We rent out robot cells to small machine shops, mostly for loading lathes and mills. The grippers come back full of chips and coolant, often after a few knocks. I want our own pneumatic two-jaw parallel gripper for these cells, about 400 a year. Both jaws must move together so the part stays centred, 4 mm each. I need 365 N per jaw when closing at 6 bar, with the part 25 mm above the finger face, and it should carry 3.5 kg by friction alone (count on 0.1 and a safety factor of 2). Shop air runs from 3 to 7 bar. A full stroke should take no more than 0.1 s. Sometimes one jaw hits the part first, and that mustn't break anything. If the air fails, a valve in the cell traps the pressure, so you can leave that out.

It has to stay inside a 100 mm circle with the jaws open, 85 mm high over everything, and under 1 kg, without fingers, fittings or switches. Our adapter plates have four M5 screws on a 70 mm circle, a 40 mm spigot and two 5 mm pins opposite each other on that same circle, 22.5° round from a screw; some have 9 mm centring sleeves round the screws. The fingers we stock take an M6 screw between two 4 mm pins, 20 mm apart. Air lines are G1/8. Customers bring either M5 x 0.5 inductive switches or round magnetic ones for 6 mm slots, so it must take both.

Our own workshop has to be able to change the seals with hand tools, and customers should be able to grease it without taking it apart. Making one should cost us no more than 300 euros, with any tooling included.

**Design reasoning**

**What the grip has to be**

A 3.5 kg part held by two faces at a friction of 0.1, with a factor of 2, needs 3.5 × 9.81 × 2 / (2 × 0.1) = 343 N per jaw. The 365 N asked for covers that with little to spare, so it must survive friction inside the gripper too. The worst load on one jaw comes at 7 bar, when it meets the part while the other is still free and takes the whole piston force.

**One piston and a wedge**

Two horizontal pistons, tied by racks and a pinion, would drive the jaws directly. Each needs 365 / 0.6 = 608 mm², a 28 mm bore before any losses. Side by side, those bores run into the M5 screws, which stand 24.7 mm from both centre lines. A central piston with two bell cranks fits, but adds pivots and pins that wear in dirt and cost money.

I choose one vertical piston that carries a wedge. Each slope of the wedge has a T-rib that runs in a T-recess in one jaw, so it drives both ways and ties the jaws together without another piece.

**Ramp angle and bore**

The ramps stand 35° from the axis, so 4 mm of jaw travel takes 4 / tan 35° = 5.71 mm of piston stroke. With a 50 mm bore and a 12 mm stem, 6 bar closes with 1,110 N. I allow 70 N for seal drag, which leaves 520 N for each ramp. At a poor friction of 0.2 (11.3°) a ramp gives 520 / tan 46.3° = 497 N. Friction in the jaw guide brings this to an estimated 390 N.

A 45 mm bore gives only 390 N before the guide, and about 305 N after it. Ramps at 45° give 520 / tan 56.3° = 347 N before the guide. Both miss 365 N. A steeper ramp of 25° grips harder, but needs 8.6 mm of stroke and a taller gripper for force that nobody asked for.

**Steel jaws straight on the body**

Rollers or steel liners would guide the jaws well, but the 300 euros argue against them. Ground, case-hardened 16MnCr5 jaws slide directly in a hard-anodised T-slot, with 0.08 mm of play before anodising.

At 365 N the moment at the flanges is 365 × 0.040 = 14.6 N m. Over about 27 mm of guide this is a couple of 810 N at 18 mm, or 8 MPa on average on flange strips 3.7 mm wide. With 1,150 N on one jaw it is about 26 MPa, and more at the ends of the guide. Wear there has to be tested.

**The wedge and its side load**

The rib is 8 mm wide and 3 mm thick, on a web of 3.6 mm. In the jaw it pulls on two lips, overlapping each by 1.5 mm, and has 0.1 mm of play square to the ramp. Both halves are hardened steel, ground after hardening.

When only one jaw is loaded, the wedge is pushed sideways. Its round 27.94 mm head takes that force in a 28 mm bore of the body. The stem runs clear in a 12.1 mm bore and the piston's rim has 0.4 mm of play, so both touch only their seals and need no bushes.

**A body that is also the cylinder**

The body is 80 mm across: the M5 holes on the 70 mm circle leave 2.35 mm outside them. Body, cap and cover weigh about 604 g with aluminium for the first two. A steel housing would weigh about 1.7 kg and break the 1 kg limit, so body, cap and piston are 6061-T6.

Four scallops bring the M5 heads down to 34 mm above the adapter plate, so the screws needn't run the full height. The same screws clamp body and cap together. On the bench, four M4 screws hold the cap: 7 bar over the 60.4 mm seal groove is 2,010 N, or 500 N per screw and 57 MPa in the thread.

The piston stops on the cap when closed and on the cylinder's roof when open. Raised stops leave room for air at both ends. The lower air passage starts in the cone that leads into the bore, and the upper one lies above the seal's highest place, so the piston's O-ring never crosses a hole.

**Chips, grease and switches**

A flush steel cover closes the top, and the jaws' noses run on beneath its notches. An acetal block under each jaw fills the open end of the lower slot. An M5 port leads to the wedge for a grease nipple or purge air. The wedge's head has flats that let either pass.

Three seats take M5 x 0.5 inductive switches: two see a square edge on the jaws' hooks when closed, one sees the back of a hook when open. Two 6 mm slots run the full height for magnetic switches. Six disc magnets in the piston serve them at any angle of the piston.

**Making 400 a year**

At this volume a casting die wouldn't pay for itself, and a casting would still need nearly every face machined. Body, cap and piston are turned from bar and then milled or drilled. The wedge is turned and milled, the jaws are milled, and both are case-hardened and ground. That asks for grinding reliefs and reachable faces, and the T-recess has the square corners that a T-slot cutter leaves. The blocks are milled from acetal and the cover is laser-cut from 1.5 mm DC01.

**What we buy**

O-rings of 45 x 2.5, 12 x 2 and 56 x 2, one M6 bonded seal, dowels, screws, magnets, shipping plugs and a blank label are all catalogue parts. There is no wiring inside. Two air lines go to the G1/8 ports, 32° apart on one side, and switch cables leave from their seats.

**Putting it together and opening it again**

The rod seal goes in from the cylinder side. The jaws, with dowels and blocks fitted, slide in from the ends and are parked 8.5 mm out. The wedge then drops in from above. Its ribs land in funnels on the jaws' noses and draw the jaws shut. The cover follows, then piston, bonded seal and M6 flange bolt from below, and last the cap.

For service, the cap and the M6 bolt free the piston and its seal. The rod seal also needs the cover off and the wedge lifted out. Hex keys, a 10 mm socket and a seal pick do it all.

**Check against the brief**

- Centred jaws: met, as one wedge drives both. Backlash at each ramp is 0.12 mm along the travel, plus the guide's play.
- 4 mm each: missed, as the backlash leaves 4.00 − 0.12 = 3.88 mm. The piston's upper stop must be cut 0.18 mm lower to lengthen the stroke.
- 365 N per jaw at 6 bar: holds by estimate up to a friction of about 0.2; to be tested. Dry, dirty ramps miss it. The test must also find how long grease keeps the friction under 0.2 among chips and coolant, and set the greasing interval by that.
- 3.5 kg: 365 N carries 3.7 kg, so this stands or falls with the grip force; to be tested. Hard robot acceleration eats into the factor of 2, so the cell caps it at 2 m/s² while a part is held. Straight up, the worst way, that leaves a factor of 2 × 9.81 / 11.81 = 1.66. This costs cycle time: a move of 0.5 m takes at least 2 × √(0.5 / 2) = 1 s. An emergency stop must still brake as hard as ever, so the cell's guard has to hold a part that slips out.
- 3 to 7 bar: 3 bar closes with 555 N against 70 N of drag; to be tested. The grip then falls to about 390 × 485 / 1,040 = 180 N per jaw, which carries only 1.8 kg. The full 3.5 kg needs (343 × 1,040 / 390 + 70) / 185 = 5.3 bar, so the cell gets a pressure switch in the closing line, between its valve and the gripper. It is set to 5.5 bar, and on less the robot's program lifts no more than 1.8 kg. The grip test must confirm both figures. Shops with weaker air need a booster for such parts.
- One jaw first: estimated at 255 MPa in the thin wall beside the jaw's recess, at 1,150 N; to be tested.
- 0.1 s: 5.71 mm at 80 mm/s takes 0.07 s; to be tested with the cell's valve.
- 100 mm circle: met, 87.8 mm over the open jaws.
- 85 mm high: met, 73 mm over the dowels.
- Under 1 kg: the first estimate was 0.8 kg, and the pieces add up to 0.89 kg (604 + 139 + 2 × 73 g); to be weighed.
- Adapter plate: met with M5 holes and 5 mm pin holes on the 70 mm circle, 22.5° apart, and a 40 mm recess, if spigot, pins and 9 mm sleeves stand out no more than 4, 5 and 2 mm, and each pin lies anticlockwise of its nearest screw as you look at the plate's face. Fingers: met, with M6 between 4 mm dowels 20 mm apart. G1/8: met for fittings that fit a 16.2 mm spot face and reach no more than 7.4 mm into the thread.
- Both kinds of switch: seats and slots are there; the magnets' field, estimated at 5 mT in the slots, is to be tested.
- Chips, coolant and knocks: to be tested. The jaw slots have no wipers. The M5 port needs its nipple, and each unused switch seat a plug, or chips get in there.
- Greasing without dismantling: met for the wedge, through the M5 port; how far the grease spreads along the jaw guides is to be tested.
- Seals with hand tools: met for the piston's and the cap's, with hex keys, a 10 mm socket and a seal pick. The rod seal also means landing the ribs in their funnels again, which your workshop must try on the first units.
- 300 euros: not costed, and the cell's pressure switch comes on top. Quotes for 400 a year, with tooling, must settle this before release. The liner-free guides, bar stock, standard seals and absence of dies serve it.

Three more weak spots stay open. Fingers much longer than 25 mm lose grip: about 290 N at 65 mm and a friction of 0.2. At the switch's 5.5 bar that is 264 N, so with fingers over 25 mm, and up to 65 mm at most, the cell's program limits the load to 264 × 0.2 / (2 × 9.81) = 2.69 kg, and on less air to the 1.38 kg that 3 bar carries. Both limits rest on the 290 N, which is to be tested with such fingers. The two "closed" inductive switches are locked by screws under the cover, so setting them means taking it off; please tell me whether your customers may do that. Landing the ribs in their funnels needs a practised hand, and the first units must show how easily it goes.

The model that follows doesn't yet include the lowered upper stop of the piston, the nipple and plugs, or the greasing interval. Please rent out no gripper before the first three are in, the grip test has set the interval, the pressure switch and the acceleration limit are at work in the cell, and the cell's guard is checked. The load limit holds up only the longer fingers.

design.py (build123d, millimetres) builds the pieces and their assembly, and ends with product, the parts list, where each made piece names the folder of its shop programs. Its other words: bodies: what moves as one, the first standing still; joins: how the copies of a body hold; joints: a tree, each at 0 in the pose drawn; stops: copies that meet at the end of a range; loops: pins that close a linkage; order: each copy with the way it comes from, and how far; show: about six seconds of the product at work; stands: false if it is held, hung or bolted down; mounted: what a wall, door or bench holds; along: threaded on before the wire is fixed; part_of: the larger machine; yearly: how many are made in a year; spec: the ratings, loads, sizes and flows of such a product; aside: pushed off its place meanwhile; drives: what moves each axis; tools: tool points with their payload.

FILE: design.py
"""Round-body pneumatic two-jaw parallel gripper: one piston pushes a wedge, and its T-ribs slide both jaws."""
import math

from build123d import *


# ---- Body. Heights count from its underside; the jaws travel along Y and the ports look toward +X.
BODY_D, BODY_H = 80, 57
TAPER_H, TAPER_ANGLE, RIM_ROUND = 7.5, 15, 0.8
GROOVE_Z, GROOVE_W, GROOVE_DEPTH = 21.5, 2, 1.5
RECESS_D = 50
SLOT_W, SLOT_FLOOR, SLOT_LEAD = 12.8, 26, 0.4
GUIDE_W, GUIDE_Z, GUIDE_H, GUIDE_CHAMFER = 22, 42.5, 4.5, 0.6
SCALLOP_D, SCALLOP_PCD, SCALLOP_FLOOR, SCALLOP_ROUND = 25, 85, 25, 1.5
RIDGE_PITCH, RIDGE_STEP = 1, 0.025  # their walls narrow at each step-down of the cutter, whose round corner leaves the ridges
MOUNT_D, MOUNT_PCD, MOUNT_ANGLES = 5.3, 70, (45, 135, 225, 315)  # M5 screws into the host's adapter plate
SWITCH_D, SWITCH_R, SWITCH_ANGLES = 6, 37.3, (166, 194)  # C-slots for round magnetic switches
SLIT_W, SLIT_X, SLIT_Y = 4, -36, 9.6
ACCESSORY_D, ACCESSORY_X, ACCESSORY_Y = 5, -15.5, 19.5
ACCESSORY_DEPTH = 17
SENSOR_D, SENSOR_PITCH = 5, 0.5  # seats for M5 x 0.5 inductive switches
CLOSED_SENSOR_Y, CLOSED_SENSOR_Z, CLOSED_SENSOR_SEAT, CLOSED_SENSOR_BORE = 19, 32.5, 19.5, 7  # these switches are locked by clamp screws
OPEN_SENSOR_Y, OPEN_SENSOR_Z, OPEN_SENSOR_SEAT, OPEN_SENSOR_BORE = 30.5, 33.5, 17, 8.5  # this one by its own nut, 7 across flats
CLAMP_D, CLAMP_L, CLAMP_X, CLAMP_ACCESS = 3, 4, 13.4, 3.3  # nylon-tipped screws, set with the cover off
TIP_D, TIP_OUT, TIP_IN, TIP_PRESS = 1.5, 0.75, 0.8, 0.03
CLAMP_PLACES = [(CLAMP_X, -CLOSED_SENSOR_Y), (ACCESSORY_X, CLOSED_SENSOR_Y)]
PURGE_D, PURGE_Z, PURGE_SPOT, PURGE_SEAT = 5, 33.5, 8.5, 39.4  # M5 port for a grease nipple or purge fitting, 7 across flats
PURGE_THREAD, PURGE_PASSAGE = 7, 4.2
PAD_Y, PAD_Z = 39.2, 14  # bracket pad under each jaw
PAD_SCREW_D, PAD_SCREW_Z, PAD_SINK = 3, 19.3, 4.3
PAD_THREAD = 6
PORT_D, PORT_PITCH, PORT_CORE = 9.728, 0.907, 8.8  # G1/8 to ISO 228
PORT_SPOT, PORT_SEAT, PORT_ANGLE = 16.2, 39, 16  # sealing face to ISO 1179-1, for a bonded seal of 15.9 or a hexagon of 14
PORT_THREAD, PORT_DEPTH, PASSAGE_D = 7.4, 9, 2
OPEN_PORT_Z, CLOSE_PORT_Z = 8.5, 13.5
PORTS = [(-PORT_ANGLE, OPEN_PORT_Z), (PORT_ANGLE, CLOSE_PORT_Z)]
OPEN_PASSAGE_Z, OPEN_PASSAGE_RISE, OPEN_PASSAGE_L = 3.3, 30, 6  # starts in the bore's lead-in, where the piston's seal is still free
CLOSE_PASSAGE_Z = 16.8  # above the seal's highest place

# ---- Cylinder. Plays count before anodising, which takes 0.03 off a bore of the body and adds 0.025 to the piston.
JAW_STROKE, RAMP_ANGLE = 4, 35  # the ramps' angle counts from the axis
STROKE = round(JAW_STROKE / math.tan(math.radians(RAMP_ANGLE)), 2)  # of the piston
BORE_D, BORE_H, MOUTH_D, MOUTH_H, BORE_LEAD = 50, 19, 53, 2, 4  # the mouth takes the cap's spigot, and a cone leads from it into the bore
WEDGE_D, WEDGE_PLAY = 28, 0.06  # H7 bore for the wedge's round head, which takes the side force when one jaw meets the work first
ROD_D, ROD_PLAY, ROD_BORE = 12, 0.06, 12.1  # the stem runs clear in its bore, and touches only the seal
ROD_RING_CORD, ROD_GROOVE_D, ROD_GROOVE_Z, ROD_GROOVE_W = 2, 15.3, 21.2, 2.7
PISTON_Z, PISTON_PLAY, PISTON_RIM = 4.8, 0.4, 6.5  # the stem carries the piston, so that its rim stays off the bore
PISTON_H = BORE_H - PISTON_Z - STROKE
PISTON_RING_ID, PISTON_RING_CORD, PISTON_GROOVE_D, PISTON_GROOVE_W = 45, 2.5, 45.8, 3.3
CROWN_D, CROWN_H = 45, 7.5
MAGNET_D, MAGNET_H, MAGNET_R, MAGNET_COUNT, GLUE_GAP = 8, 5, 17, 6, 0.1  # like poles up: 5 mT in the C-slots at any turn of the piston
MAGNET_ANGLES = [k * 360 / MAGNET_COUNT for k in range(MAGNET_COUNT)]
STOP_D, SOCKET_DEPTH, WASHER_SEAT_D, WASHER_SEAT_DEPTH = 22, 3.5, 11.5, 0.5
PISTON_SCREW_D, PISTON_SCREW_L, STEM_THREAD = 6, 16, 12  # a flange bolt, whose head covers the whole bonded seal
WASHER_ID, WASHER_WEB, WASHER_OD, WASHER_T, WASHER_LIP = 6.7, 8.25, 11, 1, 0.15  # bonded seal M6

# ---- Cap. Heights count from its underside, which is the mounting face.
CAP_H, CAP_CHAMFER = 9, 1
SPIGOT_H, SPIGOT_PLAY, POCKET_D, POCKET_DEPTH = 1.9, 0.1, 16, 7.6
BOSS_D, BOSS_H = 46, 3.6  # fills the dead room under the piston
CAP_RING_ID, CAP_RING_CORD, CAP_GROOVE_ID, CAP_GROOVE_OD, CAP_GROOVE_DEPTH = 56, 2, 55, 60.4, 1.5
CAP_SCREW_D, CAP_SCREW_L, CAP_SCREW_R, CAP_SCREW_ANGLES = 4, 12, 34.5, (0, 90, 180, 270)
CAP_HEAD_D, CAP_HEAD_DEPTH, CAP_THREAD = 8, 4.5, 9
CLOCK_D, CLOCK_L, CLOCK_ANGLE, CLOCK_IN_BODY, CLOCK_ROOM, CLOCK_PLAY = 3, 10, 112.5, 6, 4, 0.05  # dowel between cap and body
CLOCK_HOLE = 2.99  # reamed small, since the body is aluminium
PILOT_D, PILOT_DEPTH = 40, 4  # H7 recess for the adapter plate's spigot
LOCATOR_D, LOCATOR_R, LOCATOR_DEPTH, LOCATOR_ANGLES = 5, 35, 5, (67.5, 247.5)  # H7 dowel holes
SLEEVE_D, SLEEVE_DEPTH = 9, 2

# ---- Jaw, drawn closed on +Y. Heights count from the underside of its flanges.
GUIDE_PLAY, FLANGE_GAP = 0.08, 0.5
JAW_W, FLANGE_W, FLANGE_H = SLOT_W - GUIDE_PLAY, GUIDE_W - FLANGE_GAP, GUIDE_H - GUIDE_PLAY
JAW_H, JAW_R, JAW_INNER, NECK_ROUND = 15, 39.9, 12, 0.7
JAW_NOSE, NOSE_H, NOSE_LEAD = 2.5, 12, 0.7  # one bevel leads the neck into the slot and sweeps the flanges back
HOOK_W, HOOK_H, HOOK_BACK = 12.4, 12.5, 28.5
FLAG_Y, FLAG_TOP = CLOSED_SENSOR_Y - 1.5, -5  # the hook's square front edge, which crosses the face of the 'closed' switch
FINGER_Y, FINGER_SCREW_D, FINGER_SINK, DOWEL_PITCH = 26.5, 6, 7, 20  # finger face: M6 between two dowels
FINGER_THREAD = 8
DOWEL_D, DOWEL_L, DOWEL_OUT = 4, 12, 6.5
VENT_D = 1.6  # lets the air out from under a pressed dowel, which stops on the shoulder round it
DOWEL_YS = (FINGER_Y - DOWEL_PITCH / 2, FINGER_Y + DOWEL_PITCH / 2)
JAW_Z = CAP_H + GUIDE_Z + GUIDE_PLAY / 2

# ---- Wedge hook. Depths count square to the ramp, from the face of the jaw's lips.
RAMP_FOOT = 7.5  # where the lips' face meets the jaw's datum plane
RAMP_COS, RAMP_SIN = math.cos(math.radians(RAMP_ANGLE)), math.sin(math.radians(RAMP_ANGLE))
LIP_T, RIB_T, RAMP_PLAY, ROOF_GAP = 3, 3, 0.05, 0.3
WEB_W, ROOT_ROUND, LIP_GAP, RIB_W, SIDE_PLAY = 3.6, 0.6, 5, 8, 0.2
RECESS_W, RECESS_DEPTH = RIB_W + 2 * SIDE_PLAY, LIP_T + RIB_T + 2 * RAMP_PLAY
LIP_END = 10.5  # so far down the ramp, the recess runs on without lips
FUNNEL_Y, FUNNEL_DEPTH, FUNNEL_ROUND = 7.3, 1, 1.5  # chamfered mouth of the recess, in the top of the jaw's nose
WEDGE_Z, WEDGE_H, WEDGE_FLATS = 36, 22, 26  # the flats let grease and purge air pass the head
GAP_W, GAP_Y, GAP_H, GAP_ROUND = 15, 9, 13, 4  # gaps in the head that pass the jaws' noses at assembly, and blunt the ribs' tips
RIB_LEAD_Y, PARKED = 12.6, 8.5  # the ribs' sides taper from here; the jaws stand so far out, give or take 1, to take the wedge
STEM_L = WEDGE_Z - (CAP_H + PISTON_Z + PISTON_H - SOCKET_DEPTH)
RELIEF_D, RELIEF_W, STEM_LEAD, LEAD_ANGLE = 10.4, 1.5, 1.5, 20

# ---- Filler block under each jaw, cover, plugs and label
BLOCK_W, BLOCK_H, BLOCK_FACE = HOOK_W, 16.2, 39
BLOCK_SCREW_D, BLOCK_SCREW_L, BLOCK_SCREW_Y, BLOCK_HEAD_D, BLOCK_HEAD_DEPTH, BLOCK_THREAD = 3, 16, 33, 6, 4.2, 5
COVER_D, COVER_T, NOTCH_W, NOTCH_Y = 49.6, 1.5, 13.6, 11.4
COVER_SCREW_D, COVER_SCREW_X = 4, 18
COVER_SCREW_L, COVER_THREAD = 8, 8
PLUG_NECK, PLUG_OUT, PLUG_WALL, PLUG_FLANGE, PLUG_FLANGE_T = 10.2, 5, 0.9, 13, 0.8
PLUG_TIP, PLUG_D, PLUG_IN, PLUG_LEAD = 8.6, 9.82, 5, 1.2
LABEL_ANGLE, LABEL_SPAN, LABEL_Z, LABEL_H, LABEL_T, LABEL_ROUND = 141, 39, 3, 14, 0.1, 1.5

PITCH = {3: 0.5, 4: 0.7, 5: 0.8, 6: 1}
CLEAR = {3: 3.4, 4: 4.5, 6: 6.4}  # ISO 273; M6 of the fine series, so that the bonded seal's lip is carried all round
PRESS, DOWEL_ROOM = 0.01, 1.2  # an m6 dowel's oversize in a hole of the nominal size, and the room under a dowel that slips in
EDGE, BREAK = 0.5, 0.3  # lead-in chamfer, broken edge
UP = (Align.CENTER, Align.CENTER, Align.MIN)
DOWN = (Align.CENTER, Align.CENTER, Align.MAX)


def tan(angle):
    return math.tan(math.radians(angle))


def polar(radius, angle, z=0):
    return radius * math.cos(math.radians(angle)), radius * math.sin(math.radians(angle)), z


def radial(radius, angle, z):
    """A plane on the body's wall that looks outward, with its Y up."""
    return Plane(polar(radius, angle, z), x_dir=polar(1, angle + 90), z_dir=polar(1, angle))


def underside(x=0, y=0, z=0):
    return Plane((x, y, z), x_dir=(1, 0, 0), z_dir=(0, 0, -1))


def ramp_plane(z=0):
    """The face of the +Y jaw's lips, for a piece whose jaw datum lies at z: Y runs up the ramp, Z out of the jaw."""
    return Plane((0, RAMP_FOOT, z), x_dir=(1, 0, 0), z_dir=(0, -RAMP_COS, -RAMP_SIN))


def drill_depth(thread, pitch):
    return thread + 3 * pitch


def turned(profile):
    with BuildPart() as part:
        with BuildSketch(Plane.XZ):
            Polygon(*profile, align=None)
        revolve(axis=Axis.Z)
    return part.part


def drilled(d, depth, mouth=0):
    """The room of a blind hole below z = 0, with a 140 degree point and a countersunk mouth."""
    lead = [(mouth / 2, 0), (d / 2, (d - mouth) / 2)] if mouth else [(d / 2, 0)]
    return turned([(0, 0), *lead, (d / 2, -depth), (0, -depth - d / 2 * tan(20))])


def dowel_seat(d, depth, vent):
    """The room of a pressed dowel below z = 0: a countersunk hole with a flat shoulder, and a vent that runs on."""
    return turned([(0, 0), ((d + EDGE) / 2, 0), (d / 2, -EDGE / 2), (d / 2, -depth), (VENT_D / 2, -depth), (VENT_D / 2, -depth - vent),
                   (0, -depth - vent - VENT_D / 2 * tan(20))])


def tapped(d, thread, mouth=0):
    """The room of a blind thread below z = 0, with its tap drill running on."""
    core, depth = (d - PITCH[d]) / 2, drill_depth(thread, PITCH[d])
    lead = [(mouth / 2, 0), (d / 2, (d - mouth) / 2)] if mouth else [(d / 2, 0)]
    return turned([(0, 0), *lead, (d / 2, -thread), (core, -thread), (core, -depth), (0, -depth - core * tan(20))])


def cut(room, *places):
    """Takes a hole's room out of the part that is being built, at each place."""
    for place in places:
        add((place.location if isinstance(place, Plane) else Location(place)) * room, mode=Mode.SUBTRACT)


SENSORS = [*[(side, -side * CLOSED_SENSOR_Y, CLOSED_SENSOR_Z, CLOSED_SENSOR_SEAT, CLOSED_SENSOR_BORE) for side in (1, -1)],
           (1, -OPEN_SENSOR_Y, OPEN_SENSOR_Z, OPEN_SENSOR_SEAT, OPEN_SENSOR_BORE)]
RIDGE_COUNT = (BODY_H - SCALLOP_FLOOR) // RIDGE_PITCH
RIDGES = [(SCALLOP_D / 2 + (RIDGE_COUNT / 2 - k) * RIDGE_STEP, BODY_H - k * RIDGE_PITCH) for k in range(1, RIDGE_COUNT + 1)]  # radius and height, from the top
OPEN_PASSAGE = Plane(polar((MOUTH_D - (MOUTH_D - BORE_D) * (OPEN_PASSAGE_Z - MOUTH_H) / BORE_LEAD) / 2, -PORT_ANGLE, OPEN_PASSAGE_Z),
                     z_dir=polar(-1, -PORT_ANGLE, -tan(OPEN_PASSAGE_RISE)))


def switch_slots():
    with BuildSketch() as slots:
        with Locations([polar(SWITCH_R, a) for a in SWITCH_ANGLES]):
            Circle(SWITCH_D / 2)
        with Locations([(SLIT_X, side * SLIT_Y) for side in (1, -1)]):
            Rectangle(SWITCH_D, SLIT_W, align=(Align.MAX, Align.CENTER))
    return slots.sketch


def scallop_room():
    """The room of one scallop on its own axis, with the ridges of its wall."""
    r, floor_r = RIDGES[0][0], RIDGES[-1][0]
    with BuildPart() as room:
        with BuildSketch(Plane.XZ):
            for radius, z in RIDGES:
                with Locations((0, z)):
                    RectangleRounded(2 * radius, BODY_H, SCALLOP_ROUND, align=(Align.CENTER, Align.MIN))
            # The floor is flat up to the wall, so that the head of an M5 screw to ISO 4762 seats all round
            with Locations((0, SCALLOP_FLOOR)):
                Rectangle(2 * floor_r, BODY_H, align=(Align.CENTER, Align.MIN))
            Polygon((r - 1, BODY_H - BREAK - 1), (r + BREAK + 1, BODY_H + 1), (r - 1, BODY_H + 1), align=None)
            split(bisect_by=Plane.YZ)
        revolve(axis=Axis.Z)
    return room.part


def guide_lead():
    """The room of the lead-in chamfers on the floor and the roof of the T-guide, at both of its ends."""
    r, low, high = BODY_D / 2, GUIDE_Z, GUIDE_Z + GUIDE_H
    with BuildPart() as room:
        add(turned([(r - SLOT_LEAD, low), (r + 1, low - SLOT_LEAD - 1), (r + 1, high + SLOT_LEAD + 1), (r - SLOT_LEAD, high)]))
        Box(GUIDE_W, 2 * BODY_D, BODY_H, align=UP, mode=Mode.INTERSECT)
    return room.part


def make_body():
    r, bore, mouth, rod, guide = BODY_D / 2, BORE_D / 2, MOUTH_D / 2, ROD_BORE / 2, WEDGE_D / 2
    top_r, recess_z = r - TAPER_H * tan(TAPER_ANGLE), BODY_H - COVER_T
    with BuildPart() as body:
        # Outer groove, taper, cover recess, the wedge's guide, rod bore with its seal groove, and the cylinder with its lead-in
        with BuildSketch(Plane.XZ) as section:
            Polygon((mouth + BREAK, 0), (r, 0), (r, BODY_H - TAPER_H), (top_r, BODY_H), (RECESS_D / 2 + BREAK, BODY_H),
                    (RECESS_D / 2, BODY_H - BREAK), (RECESS_D / 2, recess_z), (guide + EDGE, recess_z), (guide, recess_z - EDGE), (guide, SLOT_FLOOR),
                    (rod + BREAK, SLOT_FLOOR), (rod, SLOT_FLOOR - BREAK), (rod, BORE_H + EDGE), (rod + EDGE, BORE_H),
                    (bore, BORE_H), (bore, MOUTH_H + BORE_LEAD), (mouth, MOUTH_H), (mouth, BREAK), align=None)
            fillet(section.vertices().group_by(Axis.Y)[-1].sort_by(Axis.X)[-1], RIM_ROUND)
            with Locations((r - GROOVE_DEPTH, GROOVE_Z)):
                Rectangle(GROOVE_DEPTH, GROOVE_W, align=(Align.MIN, Align.MIN), mode=Mode.SUBTRACT)
            chamfer(section.vertices().group_by(Axis.X)[-1].sort_by(Axis.Y)[1:3], BREAK)
            with Locations((0, ROD_GROOVE_Z)):
                Rectangle(ROD_GROOVE_D / 2, ROD_GROOVE_W, align=(Align.MIN, Align.MIN), mode=Mode.SUBTRACT)
        revolve(axis=Axis.Z)
        # T-slot of the jaws, and the bracket pads under its ends
        with BuildSketch(Plane.XZ) as slot:
            with Locations((0, SLOT_FLOOR)):
                Rectangle(SLOT_W, BODY_H, align=(Align.CENTER, Align.MIN))
            with Locations((0, GUIDE_Z)):
                Rectangle(GUIDE_W, GUIDE_H, align=(Align.CENTER, Align.MIN))
            chamfer(slot.vertices().group_by(Axis.Y)[2].sort_by(Axis.X)[1:3], GUIDE_CHAMFER)
            with Locations((0, BODY_H - BREAK)):
                Trapezoid(SLOT_W + 2 * (BREAK + 1), BREAK + 1, 45, rotation=180, align=(Align.CENTER, Align.MAX))
        extrude(amount=BODY_D, both=True, mode=Mode.SUBTRACT)
        cut(guide_lead(), (0, 0, 0))
        with Locations(radial(PAD_Y, 90, PAD_Z), radial(PAD_Y, 270, PAD_Z)):
            Box(BODY_D, SLOT_FLOOR - PAD_Z, r, align=(Align.CENTER, Align.MIN, Align.MIN), mode=Mode.SUBTRACT)
        cut(tapped(PAD_SCREW_D, PAD_THREAD, PAD_SINK), radial(PAD_Y, 90, PAD_SCREW_Z), radial(PAD_Y, 270, PAD_SCREW_Z))
        # Scallops with the mounting holes in their floors, and the switch slots
        cut(scallop_room(), *[Plane(polar(SCALLOP_PCD / 2, a), x_dir=polar(1, a), z_dir=(0, 0, 1)) for a in MOUNT_ANGLES])
        with Locations([polar(MOUNT_PCD / 2, a) for a in MOUNT_ANGLES]):
            Cylinder(MOUNT_D / 2, BODY_H, align=UP, mode=Mode.SUBTRACT)
        extrude(switch_slots(), amount=BODY_H, mode=Mode.SUBTRACT)
        with Locations([polar(SWITCH_R, a, BODY_H) for a in SWITCH_ANGLES]):
            Cone(SWITCH_D / 2 - 1, SWITCH_D / 2 + BREAK, BREAK + 1, align=DOWN, mode=Mode.SUBTRACT)
        # Holes in the top face and in the underside
        with Locations([(ACCESSORY_X, side * ACCESSORY_Y, BODY_H) for side in (1, -1)]):
            Cylinder(ACCESSORY_D / 2, ACCESSORY_DEPTH, align=DOWN, mode=Mode.SUBTRACT)
        cut(tapped(COVER_SCREW_D, COVER_THREAD), (COVER_SCREW_X, 0, recess_z), (-COVER_SCREW_X, 0, recess_z))
        cut(tapped(CAP_SCREW_D, CAP_THREAD, CAP_SCREW_D + EDGE), *[underside(*polar(CAP_SCREW_R, a)) for a in CAP_SCREW_ANGLES])
        cut(dowel_seat(CLOCK_HOLE, CLOCK_IN_BODY, CLOCK_ROOM), underside(*polar(CAP_SCREW_R, CLOCK_ANGLE)))
        # Sensor seats, which look at the jaws' hooks, and the clamp screws across the two 'closed' ones
        for side, y, z, seat, counterbore in SENSORS:
            with Locations(Plane((side * seat, y, z), z_dir=(side, 0, 0))):
                Cylinder(counterbore / 2, r, align=UP, mode=Mode.SUBTRACT)
                Cylinder(SENSOR_D / 2, seat, align=DOWN, mode=Mode.SUBTRACT)
        cut(drilled(CLAMP_ACCESS, ACCESSORY_DEPTH), (*CLAMP_PLACES[0], BODY_H))
        with Locations([(x, y, CLOSED_SENSOR_Z) for x, y in CLAMP_PLACES]):
            Cylinder(CLAMP_D / 2, BODY_H - ACCESSORY_DEPTH - CLOSED_SENSOR_Z, align=UP, mode=Mode.SUBTRACT)
        # Purge port into the wedge's room
        with Locations(radial(PURGE_SEAT, 0, PURGE_Z)):
            Cylinder(PURGE_SPOT / 2, r, align=UP, mode=Mode.SUBTRACT)
            Cylinder(PURGE_PASSAGE / 2, PURGE_SEAT, align=DOWN, mode=Mode.SUBTRACT)
            Cylinder(PURGE_D / 2, PURGE_THREAD, align=DOWN, mode=Mode.SUBTRACT)
            Cone(PURGE_D / 2, (PURGE_D + EDGE) / 2, EDGE / 2, align=DOWN, mode=Mode.SUBTRACT)
        # Air ports: the lower one leads under the piston and opens, the upper one leads over it and closes
        for angle, z in PORTS:
            with Locations(radial(PORT_SEAT, angle, z)):
                Cylinder(PORT_SPOT / 2, r, align=UP, mode=Mode.SUBTRACT)
                Cylinder(PORT_D / 2, PORT_THREAD, align=DOWN, mode=Mode.SUBTRACT)
                Cylinder(PORT_CORE / 2, PORT_DEPTH, align=DOWN, mode=Mode.SUBTRACT)
                Cone(PORT_D / 2, PORT_D / 2 + BREAK, BREAK, align=DOWN, mode=Mode.SUBTRACT)
        cut(drilled(PASSAGE_D, OPEN_PASSAGE_L + 1), OPEN_PASSAGE.offset(1))
        cut(drilled(PASSAGE_D, PORT_SEAT - bore + 1), radial(PORT_SEAT, PORT_ANGLE, CLOSE_PASSAGE_Z))
    return body.part


def make_cap():
    r, spigot = BODY_D / 2, (MOUTH_D - SPIGOT_PLAY) / 2
    shoulder, boss, stop = CAP_H + SPIGOT_H, CAP_H + BOSS_H, CAP_H + PISTON_Z
    with BuildPart() as cap:
        # Pilot recess, seal groove, spigot, boss, the piston's stop and the room for its screw
        with BuildSketch(Plane.XZ):
            Polygon((0, PILOT_DEPTH), (PILOT_D / 2, PILOT_DEPTH), (PILOT_D / 2, EDGE), (PILOT_D / 2 + EDGE, 0), (r - CAP_CHAMFER, 0),
                    (r, CAP_CHAMFER), (r, CAP_H - BREAK), (r - BREAK, CAP_H), (spigot, CAP_H), (spigot, shoulder - BREAK), (spigot - BREAK, shoulder),
                    (BOSS_D / 2, shoulder), (BOSS_D / 2, boss), (STOP_D / 2, boss), (STOP_D / 2, stop), (POCKET_D / 2, stop),
                    (POCKET_D / 2, stop - POCKET_DEPTH), (0, stop - POCKET_DEPTH), align=None)
            with Locations((CAP_GROOVE_ID / 2, CAP_H)):
                Rectangle((CAP_GROOVE_OD - CAP_GROOVE_ID) / 2, CAP_GROOVE_DEPTH, align=(Align.MIN, Align.MAX), mode=Mode.SUBTRACT)
        revolve(axis=Axis.Z)
        with Locations([underside(*polar(MOUNT_PCD / 2, a)) for a in MOUNT_ANGLES]):
            CounterBoreHole(MOUNT_D / 2, SLEEVE_D / 2, SLEEVE_DEPTH)
        with Locations([underside(*polar(CAP_SCREW_R, a)) for a in CAP_SCREW_ANGLES]):
            CounterBoreHole(CLEAR[CAP_SCREW_D] / 2, CAP_HEAD_D / 2, CAP_HEAD_DEPTH)
        extrude(switch_slots(), amount=CAP_H, mode=Mode.SUBTRACT)
        cut(drilled(LOCATOR_D, LOCATOR_DEPTH + DOWEL_ROOM, LOCATOR_D + EDGE), *[underside(*polar(LOCATOR_R, a)) for a in LOCATOR_ANGLES])
        cut(drilled(CLOCK_D + CLOCK_PLAY, CLOCK_L - CLOCK_IN_BODY + DOWEL_ROOM, CLOCK_D + EDGE), polar(CAP_SCREW_R, CLOCK_ANGLE, CAP_H))
    return cap.part


def make_piston():
    r, crown, socket, hole = (BORE_D - PISTON_PLAY) / 2, CROWN_D / 2, ROD_D / 2, CLEAR[PISTON_SCREW_D] / 2
    pocket = MAGNET_D / 2 + GLUE_GAP
    with BuildPart() as piston:
        # Rim with the seal's groove, crown, stop, the stem's socket and the bonded seal's seat
        with BuildSketch(Plane.XZ):
            Polygon((WASHER_SEAT_D / 2, 0), (r - EDGE, 0), (r, EDGE), (r, PISTON_RIM - EDGE), (r - EDGE, PISTON_RIM), (crown, PISTON_RIM),
                    (crown, CROWN_H - BREAK), (crown - BREAK, CROWN_H), (STOP_D / 2, CROWN_H), (STOP_D / 2, PISTON_H), (socket + EDGE, PISTON_H),
                    (socket, PISTON_H - EDGE), (socket, PISTON_H - SOCKET_DEPTH), (hole, PISTON_H - SOCKET_DEPTH),
                    (hole, WASHER_SEAT_DEPTH), (WASHER_SEAT_D / 2, WASHER_SEAT_DEPTH), align=None)
            with Locations((PISTON_GROOVE_D / 2, PISTON_RIM / 2)):
                Rectangle(r, PISTON_GROOVE_W, align=(Align.MIN, Align.CENTER), mode=Mode.SUBTRACT)
        revolve(axis=Axis.Z)
        with Locations([polar(MAGNET_R, a, CROWN_H) for a in MAGNET_ANGLES]):
            CounterSinkHole(pocket, pocket + BREAK, MAGNET_H, 90)
    return piston.part


def make_wedge():
    """Origin: on the axis, under the head."""
    ramp, head, stem = ramp_plane(JAW_Z - WEDGE_Z), (WEDGE_D - WEDGE_PLAY) / 2, (ROD_D - ROD_PLAY) / 2
    rib_under, rib_top, long = LIP_T + RAMP_PLAY, LIP_T + RAMP_PLAY + RIB_T, 3 * WEDGE_D
    with BuildPart() as wedge:
        # Round head, and the stem with a grinding relief and a lead-in for the rod seal
        with BuildSketch(Plane.XZ):
            Polygon((0, WEDGE_H), (0, -STEM_L), (stem - STEM_LEAD * tan(LEAD_ANGLE), -STEM_L), (stem, STEM_LEAD - STEM_L), (stem, 0),
                    (head - EDGE, 0), (head, EDGE), (head, WEDGE_H), align=None)
            with Locations((RELIEF_D / 2, 0)):
                SlotOverall(2 * RELIEF_W, RELIEF_W, align=(Align.MIN, Align.MAX), mode=Mode.SUBTRACT)
        revolve(axis=Axis.Z)
        Box(WEDGE_FLATS, long, long, mode=Mode.INTERSECT)
        # Each slope is cut back to a T-rib on a web
        with BuildPart(mode=Mode.PRIVATE) as slope:
            with Locations(ramp.offset(ROOF_GAP)):
                Box(long, long, long, align=DOWN)
                Box(WEB_W, long, ROOF_GAP + rib_top, align=DOWN, mode=Mode.SUBTRACT)
            with Locations(ramp.offset(-rib_under)):
                Box(RIB_W, long, RIB_T, align=DOWN, mode=Mode.SUBTRACT)
            fillet([e for e in slope.edges().filter_by(Axis((0, 0, 0), ramp.y_dir)) if math.isclose(abs(e.center().X), WEB_W / 2)], ROOT_ROUND)
        add(slope.part, mode=Mode.SUBTRACT)
        add(slope.part, rotation=(0, 0, 180), mode=Mode.SUBTRACT)
        # Gaps for the jaws' noses, and the lead-ins on the ribs' ends
        with BuildSketch():
            with PolarLocations(GAP_Y, 2, 90):
                RectangleRounded(WEDGE_D, GAP_W, GAP_ROUND, align=(Align.MIN, Align.CENTER))
        extrude(amount=GAP_H, mode=Mode.SUBTRACT)
        with BuildSketch(Plane.XY.offset(GAP_H)):
            Polygon((RIB_W / 2, RIB_LEAD_Y), (RIB_W / 2, head), (RIB_W / 2 + RIB_LEAD_Y - head, head), align=None)
            mirror(about=Plane.XZ)
            mirror(about=Plane.YZ)
        extrude(amount=WEDGE_H, mode=Mode.SUBTRACT)
        cut(tapped(PISTON_SCREW_D, STEM_THREAD, PISTON_SCREW_D + EDGE), underside(z=-STEM_L))
    return wedge.part


def make_jaw():
    """Origin: on the gripper's axis with the jaw closed, level with the underside of the flanges."""
    ramp, long, tip = ramp_plane(), 2 * JAW_R, JAW_W / 2 - NOSE_LEAD
    with BuildPart() as jaw:
        with BuildSketch(Plane.XZ.offset(-JAW_NOSE)) as section:
            Rectangle(JAW_W, JAW_H, align=(Align.CENTER, Align.MIN))
            Rectangle(FLANGE_W, FLANGE_H, align=(Align.CENTER, Align.MIN))
            fillet(section.vertices().group_by(Axis.Y)[1].sort_by(Axis.X)[1:3], NECK_ROUND)
        extrude(amount=-JAW_R)
        Cylinder(JAW_R, long, mode=Mode.INTERSECT)
        # The bevelled nose runs under the cover, and has the funnel for the wedge's rib in its top
        with Locations((0, JAW_INNER, NOSE_H)):
            Box(FLANGE_W, JAW_INNER, JAW_H, align=(Align.CENTER, Align.MAX, Align.MIN), mode=Mode.SUBTRACT)
        chamfer(jaw.faces().sort_by(Axis.Z)[-1].edges(), BREAK)
        with BuildSketch():
            Polygon((tip, JAW_NOSE), (FLANGE_W, JAW_NOSE), (FLANGE_W, JAW_NOSE + FLANGE_W - tip), align=None)
            mirror(about=Plane.YZ)
        extrude(amount=JAW_H, mode=Mode.SUBTRACT)
        with BuildSketch(Plane.XY.offset(NOSE_H)):
            RectangleRounded(RECESS_W, 2 * FUNNEL_Y, FUNNEL_ROUND)
        extrude(amount=-FUNNEL_DEPTH, mode=Mode.SUBTRACT)
        with BuildSketch(Plane.XY.offset(NOSE_H - EDGE)):
            RectangleRounded(RECESS_W, 2 * FUNNEL_Y, FUNNEL_ROUND)
        extrude(amount=EDGE, taper=-45, mode=Mode.SUBTRACT)
        # The hook hangs in the lower slot; its lower part, square at both ends, is the flag for the switches
        with Locations((0, HOOK_BACK, 0)):
            Box(HOOK_W, HOOK_BACK - JAW_NOSE, -FLAG_TOP, align=(Align.CENTER, Align.MAX, Align.MAX))
            Box(HOOK_W, HOOK_BACK - FLAG_Y, HOOK_H, align=(Align.CENTER, Align.MAX, Align.MAX))
        # Ramp with the T-recess for the wedge's rib; its corners stay square, as the T-slot cutter leaves them
        with Locations(ramp):
            Box(long, long, long, align=UP, mode=Mode.SUBTRACT)
            Box(LIP_GAP, long, LIP_T, align=DOWN, mode=Mode.SUBTRACT)
            with Locations((0, -LIP_END)):
                Box(RECESS_W, long, LIP_T, align=(Align.CENTER, Align.MAX, Align.MAX), mode=Mode.SUBTRACT)
        with Locations(ramp.offset(-LIP_T)):
            Box(RECESS_W, long, RECESS_DEPTH - LIP_T, align=DOWN, mode=Mode.SUBTRACT)
        cut(tapped(FINGER_SCREW_D, FINGER_THREAD, FINGER_SINK), (0, FINGER_Y, JAW_H))
        cut(dowel_seat(DOWEL_D, DOWEL_L - DOWEL_OUT, JAW_H), *[(0, y, JAW_H) for y in DOWEL_YS])
        cut(tapped(BLOCK_SCREW_D, BLOCK_THREAD), underside(y=BLOCK_SCREW_Y))
    return jaw.part


def make_block():
    """Closes the lower slot against dirt and rides with the jaw. Origin: its screw's axis, on the face that lies on the jaw."""
    with BuildPart() as block:
        with Locations((0, HOOK_BACK - BLOCK_SCREW_Y)):
            Box(BLOCK_W, BLOCK_FACE - HOOK_BACK, BLOCK_H, align=(Align.CENTER, Align.MIN, Align.MAX))
        chamfer(block.edges().filter_by(Axis.X).group_by(Axis.Z)[-1].sort_by(Axis.Y)[0], EDGE)
        with Locations(underside(z=-BLOCK_H)):
            CounterBoreHole(CLEAR[BLOCK_SCREW_D] / 2, BLOCK_HEAD_D / 2, BLOCK_HEAD_DEPTH)
    return block.part


def make_cover():
    with BuildPart() as cover:
        with BuildSketch():
            Circle(COVER_D / 2)
            with PolarLocations(NOTCH_Y, 2, 90):
                Rectangle(COVER_D, NOTCH_W, align=(Align.MIN, Align.CENTER), mode=Mode.SUBTRACT)
            with PolarLocations(COVER_SCREW_X, 2):
                Circle(CLEAR[COVER_SCREW_D] / 2, mode=Mode.SUBTRACT)
        extrude(amount=COVER_T)
    return cover.part


# ---- Bought parts
def with_socket(part, across_flats, top, depth):
    with BuildPart() as screw:
        add(part)
        with BuildSketch(Plane.XY.offset(top)):
            RegularPolygon(across_flats / 2, 6, major_radius=False)
        extrude(amount=-depth, mode=Mode.SUBTRACT)
    return screw.part


def make_cap_screw(d, length):
    """ISO 4762"""
    head, key = {3: (5.5, 2.5), 4: (7, 3)}[d]
    tip, edge = 0.12 * d, 0.1 * d
    blank = turned([(0, -length), (d / 2 - tip, -length), (d / 2, tip - length), (d / 2, 0), (head / 2, 0), (head / 2, d - edge), (head / 2 - edge, d), (0, d)])
    return with_socket(blank, key, d, 0.55 * d)


def make_cover_screw():
    """ISO 7380 M4"""
    r, head, high, rim, crown, tip = COVER_SCREW_D / 2, 3.8, 2.2, 0.35, 1.6, 0.45
    with BuildPart() as screw:
        with BuildSketch(Plane.XZ):
            with BuildLine():
                Polyline((crown, high), (0, high), (0, -COVER_SCREW_L), (r - tip, -COVER_SCREW_L), (r, tip - COVER_SCREW_L), (r, 0), (head, 0), (head, rim))
                RadiusArc((head, rim), (crown, high), -4.4)
            make_face()
        revolve(axis=Axis.Z)
    return with_socket(screw.part, 2.5, high, 1.4)


def make_flange_bolt():
    """DIN 6921 M6"""
    r, flats, high, flange, rim, slope, tip = PISTON_SCREW_D / 2, 10, 6.6, 14.2, 1.1, 0.9, 0.7
    with BuildPart() as bolt:
        add(turned([(0, -PISTON_SCREW_L), (r - tip, -PISTON_SCREW_L), (r, PITCH[PISTON_SCREW_D] - PISTON_SCREW_L), (r, 0), (flange / 2, 0),
                    (flange / 2, rim), (flats / 2 - 0.1, rim + slope), (0, rim + slope)]))
        with BuildSketch():
            RegularPolygon(flats / 2, 6, major_radius=False)
        extrude(amount=high)
    return bolt.part


def make_clamp_screw():
    """Set screw M3 with a nylon tip. Origin: the tip's end."""
    with BuildPart() as screw:
        with Locations((0, 0, TIP_OUT)):
            Cylinder(CLAMP_D / 2, CLAMP_L - TIP_OUT, align=UP)
            chamfer(screw.edges().filter_by(GeomType.CIRCLE), 0.6 * PITCH[CLAMP_D])
            Cylinder((TIP_D - TIP_PRESS) / 2, TIP_IN, align=UP, mode=Mode.SUBTRACT)
    return with_socket(screw.part, 1.5, CLAMP_L, 1.2)


def make_clamp_tip():
    with BuildPart() as tip:
        Cylinder(TIP_D / 2, TIP_OUT + TIP_IN, align=UP)
        chamfer(tip.edges().sort_by(Axis.Z)[0], 0.08 * TIP_D)
    return tip.part


def make_magnet():
    with BuildPart() as magnet:
        Cylinder(MAGNET_D / 2, MAGNET_H, align=UP)
        chamfer(magnet.edges().filter_by(GeomType.CIRCLE), 0.15)
    return magnet.part


def make_dowel(d, length):
    """ISO 8734"""
    lead = 0.16 * d
    with BuildPart() as pin:
        Cylinder((d + PRESS) / 2, length, align=UP)
        fillet(pin.edges().sort_by(Axis.Z)[-1], 0.08 * d)
        chamfer(pin.edges().sort_by(Axis.Z)[0], lead * tan(15), lead, reference=pin.faces().sort_by(Axis.Z)[0])
    return pin.part


def make_o_ring(bore, cord):
    """Round as sold; in their glands the piston's and the rod's are squeezed 16%, the cap's 25%"""
    with BuildPart() as ring:
        Torus((bore + cord) / 2, cord / 2)
    return ring.part


def make_washer_ring():
    with BuildPart() as ring:
        Cylinder(WASHER_OD / 2, WASHER_T, align=UP)
        Hole(WASHER_WEB / 2)
    return ring.part


def make_washer_lip():
    r, web = WASHER_ID / 2, WASHER_WEB / 2 - 0.01
    near, far = r + 0.25 * (web - r), r + 0.5 * (web - r)
    return turned([(r, 0.3 * WASHER_T), (near, -WASHER_LIP), (far, -WASHER_LIP), (web, 0), (web, WASHER_T), (far, WASHER_T + WASHER_LIP),
                   (near, WASHER_T + WASHER_LIP), (r, 0.7 * WASHER_T)])


def make_plug():
    """Tapered shipping plug. Origin: where it leaves the port's seat."""
    top, tip = PLUG_OUT + PLUG_FLANGE_T, -PLUG_IN
    return turned([(0, tip), (PLUG_TIP / 2, tip), (PLUG_D / 2, tip + PLUG_LEAD), (PLUG_D / 2, 0), (PLUG_NECK / 2, PLUG_OUT), (PLUG_FLANGE / 2, PLUG_OUT),
                   (PLUG_FLANGE / 2, top), (PLUG_NECK / 2 - PLUG_WALL, top), (PLUG_TIP / 2 - PLUG_WALL, tip + PLUG_WALL), (0, tip + PLUG_WALL)])


def make_label():
    with BuildPart() as label:
        with BuildSketch(Plane.XZ):
            with Locations((BODY_D / 2, 0)):
                Rectangle(LABEL_T, LABEL_H, align=(Align.MIN, Align.MIN))
        revolve(axis=Axis.Z, revolution_arc=LABEL_SPAN)
        fillet(label.edges().filter_by(GeomType.LINE).group_by(SortBy.LENGTH)[0], LABEL_ROUND)
    return label.part

TOP = CAP_H + BODY_H
PISTON_AT = CAP_H + PISTON_Z
WASHER_AT = PISTON_AT + WASHER_SEAT_DEPTH - WASHER_T
JAW_TURNS = (180, 0)  # front jaw, rear jaw

if __name__ == "__main__":
    jaw, block, plug, magnet, cover_screw = make_jaw(), make_block(), make_plug(), make_magnet(), make_cover_screw()
    dowel, cap_screw, block_screw = make_dowel(DOWEL_D, DOWEL_L), make_cap_screw(CAP_SCREW_D, CAP_SCREW_L), make_cap_screw(BLOCK_SCREW_D, BLOCK_SCREW_L)
    clamp_screw, clamp_tip = make_clamp_screw(), make_clamp_tip()
    clamps = [Location((x, y, CAP_H + CLOSED_SENSOR_Z + SENSOR_D / 2)) for x, y in CLAMP_PLACES]
    jaws = [Location((0, 0, JAW_Z), (0, 0, turn)) for turn in JAW_TURNS]
    assembly = Compound(children=[
        Location((0, 0, CAP_H)) * make_body(),  # Body-1
        Location((0, 0, 0)) * make_cap(),  # Cap-1
        Location((0, 0, PISTON_AT)) * make_piston(),  # Piston-1
        Location((0, 0, WEDGE_Z)) * make_wedge(),  # Wedge-1
        *[place * jaw for place in jaws],  # Jaw
        *[place * Location((0, BLOCK_SCREW_Y, 0)) * block for place in jaws],  # Filler block
        *[place * underside(0, BLOCK_SCREW_Y, BLOCK_HEAD_DEPTH - BLOCK_H).location * block_screw for place in jaws],  # Block screw
        *[place * Location((0, y, JAW_H + DOWEL_OUT - DOWEL_L)) * dowel for place in jaws for y in DOWEL_YS],  # Finger dowel
        Location((0, 0, TOP - COVER_T)) * make_cover(),  # Cover-1
        *[Location((side * COVER_SCREW_X, 0, TOP)) * cover_screw for side in (1, -1)],  # Cover screw
        *[place * clamp_screw for place in clamps],  # Clamp screw
        *[place * clamp_tip for place in clamps],  # Clamp tip
        *[underside(*polar(CAP_SCREW_R, a, CAP_HEAD_DEPTH)).location * cap_screw for a in CAP_SCREW_ANGLES],  # Cap screw
        underside(*polar(CAP_SCREW_R, CLOCK_ANGLE, CAP_H + CLOCK_IN_BODY)).location * make_dowel(CLOCK_D, CLOCK_L),  # Cap dowel-1
        underside(z=WASHER_AT).location * make_flange_bolt(),  # Piston screw-1
        Location((0, 0, WASHER_AT)) * make_washer_ring(),  # Bonded seal ring-1
        Location((0, 0, WASHER_AT)) * make_washer_lip(),  # Bonded seal lip-1
        *[Location(polar(MAGNET_R, a, PISTON_AT + CROWN_H - MAGNET_H)) * magnet for a in MAGNET_ANGLES],  # Piston magnet
        Location((0, 0, PISTON_AT + PISTON_RIM / 2)) * make_o_ring(PISTON_RING_ID, PISTON_RING_CORD),  # Piston seal-1
        Location((0, 0, CAP_H + ROD_GROOVE_Z + ROD_GROOVE_W / 2)) * make_o_ring(ROD_D, ROD_RING_CORD),  # Rod seal-1
        Location((0, 0, CAP_H - CAP_GROOVE_DEPTH / 2)) * make_o_ring(CAP_RING_ID, CAP_RING_CORD),  # Cap seal-1
        *[radial(PORT_SEAT, angle, CAP_H + z).location * plug for angle, z in PORTS],  # Shipping plug
        Location((0, 0, CAP_H + LABEL_Z), (0, 0, LABEL_ANGLE - LABEL_SPAN / 2)) * make_label(),  # Label-1
    ])

PRESSURE, TOP_PRESSURE = 6, 7  # bar
OPEN_FORCE = round(PRESSURE / 10 * math.pi / 4 * BORE_D ** 2)
CLOSE_FORCE = round(PRESSURE / 10 * math.pi / 4 * (BORE_D ** 2 - ROD_D ** 2))
GRIP_FORCE = 365  # of each jaw, closing, after 70 N of seal drag: reached up to a friction of 0.2 in ramps and guides, and 520 at 0.1
TOP_GRIP = 1150  # the most that a jaw sees: top pressure and a friction of 0.1, while the other jaw is still free
GRIP_Z = JAW_Z + JAW_H + 25  # where the user's fingers meet the work
BONDED_SEAL = "bonded seal M6, 6.7 x 11 x 1, nitrile, 400 bar"
CLAMP = f"set screw with nylon tip M{CLAMP_D} x {CLAMP_L}, socket 1.5"
MAGNETS = [f"Piston magnet-{n + 1}" for n in range(MAGNET_COUNT)]


def jaw_copies(n):
    return [f"Jaw-{n}", f"Filler block-{n}", f"Block screw-{n}", f"Finger dowel-{2 * n - 1}", f"Finger dowel-{2 * n}"]


def jaw_steps(n):
    return {"group": f"jaw {n}", "steps": [
        {"put": [f"Jaw-{n}"]},
        {"put": jaw_copies(n)[3:], "from": [0, 0, 1], "travel": 12},
        {"put": [f"Filler block-{n}"], "from": [0, 0, -1], "travel": 20},  # held flush with the hook's sides while its screw is set
        {"put": [f"Block screw-{n}"], "from": [0, 0, -1], "travel": 25}]}


# Supply: the shipping plugs are pulled, and the host's 5/2 valve feeds the two G1/8 ports with 3 to 7 bar.
# The gripper has no electrics of its own: fingers and switches are the user's, and the stop circuit is the host's.
product = {
    "name": "Pneumatic two-jaw parallel gripper",
    "yearly": 400,
    "pieces": {
        "Body": {"folder": "body", "material": "aluminium 6061-T6", "finish": "#8a8575 anodised aluminium"},
        "Cap": {"folder": "cap", "material": "aluminium 6061-T6", "finish": "#c9a02e anodised aluminium"},
        "Piston": {"folder": "piston", "material": "aluminium 6061-T6", "finish": "#6f6c62 anodised aluminium"},
        "Wedge": {"folder": "wedge", "material": "case-hardening steel 16MnCr5", "finish": "ground steel"},
        "Jaw": {"folder": "jaw", "material": "case-hardening steel 16MnCr5", "finish": "#7f7d7a steel"},
        "Filler block": {"folder": "filler_block", "material": "acetal (POM)", "finish": "#2a2d32 plastic"},
        "Cover": {"folder": "cover", "material": "steel DC01", "finish": "blackened steel"},
        "Finger dowel": {"bought": "hardened dowel pin 4 m6 x 12, steel, ISO 8734", "material": "hardened steel, 60 HRC", "finish": "ground steel", "grams": 1.18},
        "Cap dowel": {"bought": "hardened dowel pin 3 m6 x 10, steel, ISO 8734", "material": "hardened steel, 60 HRC", "finish": "ground steel", "grams": 0.55},
        "Cover screw": {"bought": f"ISO7380 M{COVER_SCREW_D}x{COVER_SCREW_L}", "finish": "blackened steel"},
        "Clamp screw": {"bought": CLAMP, "material": "steel, 45H", "finish": "blackened steel", "grams": 0.11,
                        "threads": [{"male": True, "d": CLAMP_D, "pitch": PITCH[CLAMP_D], "from": [0, 0, TIP_OUT], "to": [0, 0, CLAMP_L]}]},
        "Clamp tip": {"bought": CLAMP, "material": "pa66", "finish": "white nylon", "grams": 0.003},
        "Cap screw": {"bought": f"ISO4762 M{CAP_SCREW_D}x{CAP_SCREW_L}", "finish": "blackened steel"},
        "Block screw": {"bought": f"ISO4762 M{BLOCK_SCREW_D}x{BLOCK_SCREW_L}", "finish": "blackened steel"},
        "Piston screw": {"bought": f"hex flange bolt M{PISTON_SCREW_D} x {PISTON_SCREW_L}, class 8.8, zinc plated, DIN 6921", "material": "steel, class 8.8",
                         "finish": "zinc steel", "grams": 8.2,
                         "threads": [{"male": True, "d": PISTON_SCREW_D, "pitch": PITCH[PISTON_SCREW_D], "from": [0, 0, -2], "to": [0, 0, -PISTON_SCREW_L]}]},
        "Bonded seal ring": {"bought": BONDED_SEAL, "material": "zinc steel", "finish": "zinc steel", "grams": 0.32},
        "Bonded seal lip": {"bought": BONDED_SEAL, "material": "rubber", "finish": "black", "grams": 0.023},
        "Piston seal": {"bought": f"ORING {PISTON_RING_ID}x{PISTON_RING_CORD}", "material": "rubber NBR"},
        "Rod seal": {"bought": f"ORING {ROD_D}x{ROD_RING_CORD}", "material": "rubber NBR"},
        "Cap seal": {"bought": f"ORING {CAP_RING_ID}x{CAP_RING_CORD}", "material": "rubber NBR"},
        "Piston magnet": {"bought": f"MAGNET {MAGNET_D}x{MAGNET_H}"},
        "Shipping plug": {"bought": "tapered shipping plug for G1/8, LDPE", "material": "LDPE", "finish": "#e2362c plastic", "grams": 0.4},
        "Label": {"bought": "self-adhesive polyester label 27 x 14, blank", "material": "PET", "finish": "white plastic", "grams": 0.06},
    },
    "bodies": {
        "housing": ["Body-1"],
        "piston": ["Piston-1", "Wedge-1", "Piston screw-1", "Bonded seal ring-1", "Bonded seal lip-1", "Piston seal-1", *MAGNETS],
        "front jaw": jaw_copies(1),
        "rear jaw": jaw_copies(2),
    },
    # Every screw goes in with threadlocker (low strength on the two clamps, else medium), which isn't listed as a join
    # Torques in N m: piston 6, cap 2.5, cover 1.5, and 0.15 on the acetal blocks
    "joins": [
        *[[dowel_copy, f"Jaw-{n}", "press"] for n in (1, 2) for dowel_copy in jaw_copies(n)[3:]],
        ["Cap dowel-1", "Body-1", "press"],
        *[[f"Clamp tip-{n}", f"Clamp screw-{n}", "press"] for n in (1, 2)],  # as sold
        *[[magnet_copy, "Piston-1", "glue"] for magnet_copy in MAGNETS],
        ["Shipping plug-1", "Body-1", "press"],
        ["Shipping plug-2", "Body-1", "press"],
        ["Label-1", "Body-1", "glue"],
    ],
    "joints": [
        {"name": "piston", "type": "slide", "on": "housing", "moves": "piston", "at": [0, 0, PISTON_AT + PISTON_RIM / 2], "axis": [0, 0, 1], "range": [0, STROKE]},
        {"name": "front jaw", "type": "slide", "on": "housing", "moves": "front jaw", "at": [0, -FINGER_Y, JAW_Z + FLANGE_H / 2], "axis": [0, -1, 0], "range": [0, JAW_STROKE]},
        {"name": "rear jaw", "type": "slide", "on": "housing", "moves": "rear jaw", "at": [0, FINGER_Y, JAW_Z + FLANGE_H / 2], "axis": [0, 1, 0], "range": [0, JAW_STROKE]},
    ],
    # There is no pin: each of the wedge's T-ribs slides flat in its jaw's T-recess, with 0.12 of backlash along the jaw's travel
    "loops": [
        {"between": [name, "piston"], "type": "slot", "at": [0, side * JAW_INNER, JAW_Z + (RAMP_FOOT - JAW_INNER) / tan(RAMP_ANGLE) + (LIP_T + RIB_T / 2) / RAMP_SIN],
         "axis": [1, 0, 0], "along": [0, -side * RAMP_SIN, RAMP_COS]} for name, side in (("front jaw", -1), ("rear jaw", 1))],
    "stops": [
        {"joint": "piston", "at": 0, "between": ["Piston-1", "Cap-1"]},
        {"joint": "piston", "at": STROKE, "between": ["Piston-1", "Body-1"]},
    ],
    # The bore in the body is the cylinder. It has no overload: rated is its closing force, peak its opening force at the same pressure
    "drives": [{"joint": "piston", "by": ["Body-1", "Piston-1"], "rated": CLOSE_FORCE, "peak": OPEN_FORCE, "speed": 80}],
    # The work hangs between the user's fingers on both jaws, by a friction of 0.1 with a safety factor of 2
    "tools": [{"on": "Jaw-1", "at": [0, 0, GRIP_Z], "payload_kg": 3.5}],
    "order": [
        {"put": ["Body-1"]},
        {"put": ["Cap dowel-1"], "from": [0, 0, -1], "travel": 12},
        {"put": ["Rod seal-1"], "from": [0, 0, -1], "travel": 30},  # folded to pass the bore
        jaw_steps(1),
        {"put": ["@jaw 1"], "from": [0, -1, 0], "travel": 40},
        jaw_steps(2),
        {"put": ["@jaw 2"], "from": [0, 1, 0], "travel": 40},
        # The jaws are parked out. The wedge goes straight down its bore until the ribs land in the funnels, and from there it draws the jaws shut
        {"put": ["Wedge-1"], "from": [0, 0, 1], "travel": 55,
         "aside": {copy: [0, side * PARKED, 0] for n, side in ((1, -1), (2, 1)) for copy in jaw_copies(n)}},
        *[{"put": [f"Clamp screw-{n}", f"Clamp tip-{n}"], "from": [0, 0, 1], "travel": 25} for n in (1, 2)],  # left clear of the seats until switches are fitted
        {"put": ["Cover-1"], "from": [0, 0, 1], "travel": 12},  # centred on the closed jaws before its screws are tightened
        {"put": ["Cover screw-1", "Cover screw-2"], "from": [0, 0, 1], "travel": 16},
        {"group": "piston", "steps": [
            {"put": ["Piston-1"]},
            {"put": MAGNETS, "from": [0, 0, 1], "travel": 8},
            {"put": ["Piston seal-1"], "from": [0, 0, 1], "travel": 10}]},  # stretched over the rim
        {"put": ["@piston"], "from": [0, 0, -1], "travel": 25},
        {"put": ["Bonded seal ring-1", "Bonded seal lip-1"], "from": [0, 0, -1], "travel": 15},
        {"put": ["Piston screw-1"], "from": [0, 0, -1], "travel": 30},
        {"group": "cap", "steps": [{"put": ["Cap-1"]}, {"put": ["Cap seal-1"], "from": [0, 0, 1], "travel": 10}]},
        {"put": ["@cap"], "from": [0, 0, -1], "travel": 15},
        {"put": [f"Cap screw-{n}" for n in (1, 2, 3, 4)], "from": [0, 0, -1], "travel": 20},
        {"put": ["Label-1"], "from": polar(1, LABEL_ANGLE), "travel": 10},
        *[{"put": [f"Shipping plug-{n}"], "from": polar(1, angle), "travel": 12} for n, (angle, _) in enumerate(PORTS, 1)],
    ],
    "show": [{"move": {"piston": to}, "seconds": 1} for to in (STROKE, 0) * 3],
    "mounted": ["Cap-1"],  # the host's four M5 screws bear on the scallops' floors and clamp body and cap together
    "stands": False,
    "part_of": "robot arm",
    "spec": {
        "grams": 800,
        "size": [None, BODY_D, None],
        "mates": [["Body-1", "G1/8"], ["Cap-1", f"PCD {MOUNT_PCD}"], ["Jaw-1", "M6"], ["Jaw-2", "M6"]],
        "work": [{"drive": "piston", "by": "fluid", "out": name, "travel": JAW_STROKE, "newtons": GRIP_FORCE, "rated": CLOSE_FORCE} for name in ("front jaw", "rear jaw")],
        "loads": [{"in": "Body-1", "bar": TOP_PRESSURE}, {"in": "Cap-1", "bar": TOP_PRESSURE},
                  *[{"on": f"Jaw-{n}", "newtons": TOP_GRIP, "way": [0, side, 0], "at": [0, side * FINGER_Y, GRIP_Z]} for n, side in ((1, -1), (2, 1))]],
        "flows": [{"of": "air", "bar": PRESSURE, "in": polar(PORT_SEAT - PORT_THREAD, angle, CAP_H + z), "out": polar(STOP_D / 2 + 4, angle, room), "bore": 1.5}
                  for (angle, z), room in zip(PORTS, (PISTON_AT - 0.6, CAP_H + BORE_H - 0.6))],
    },
}
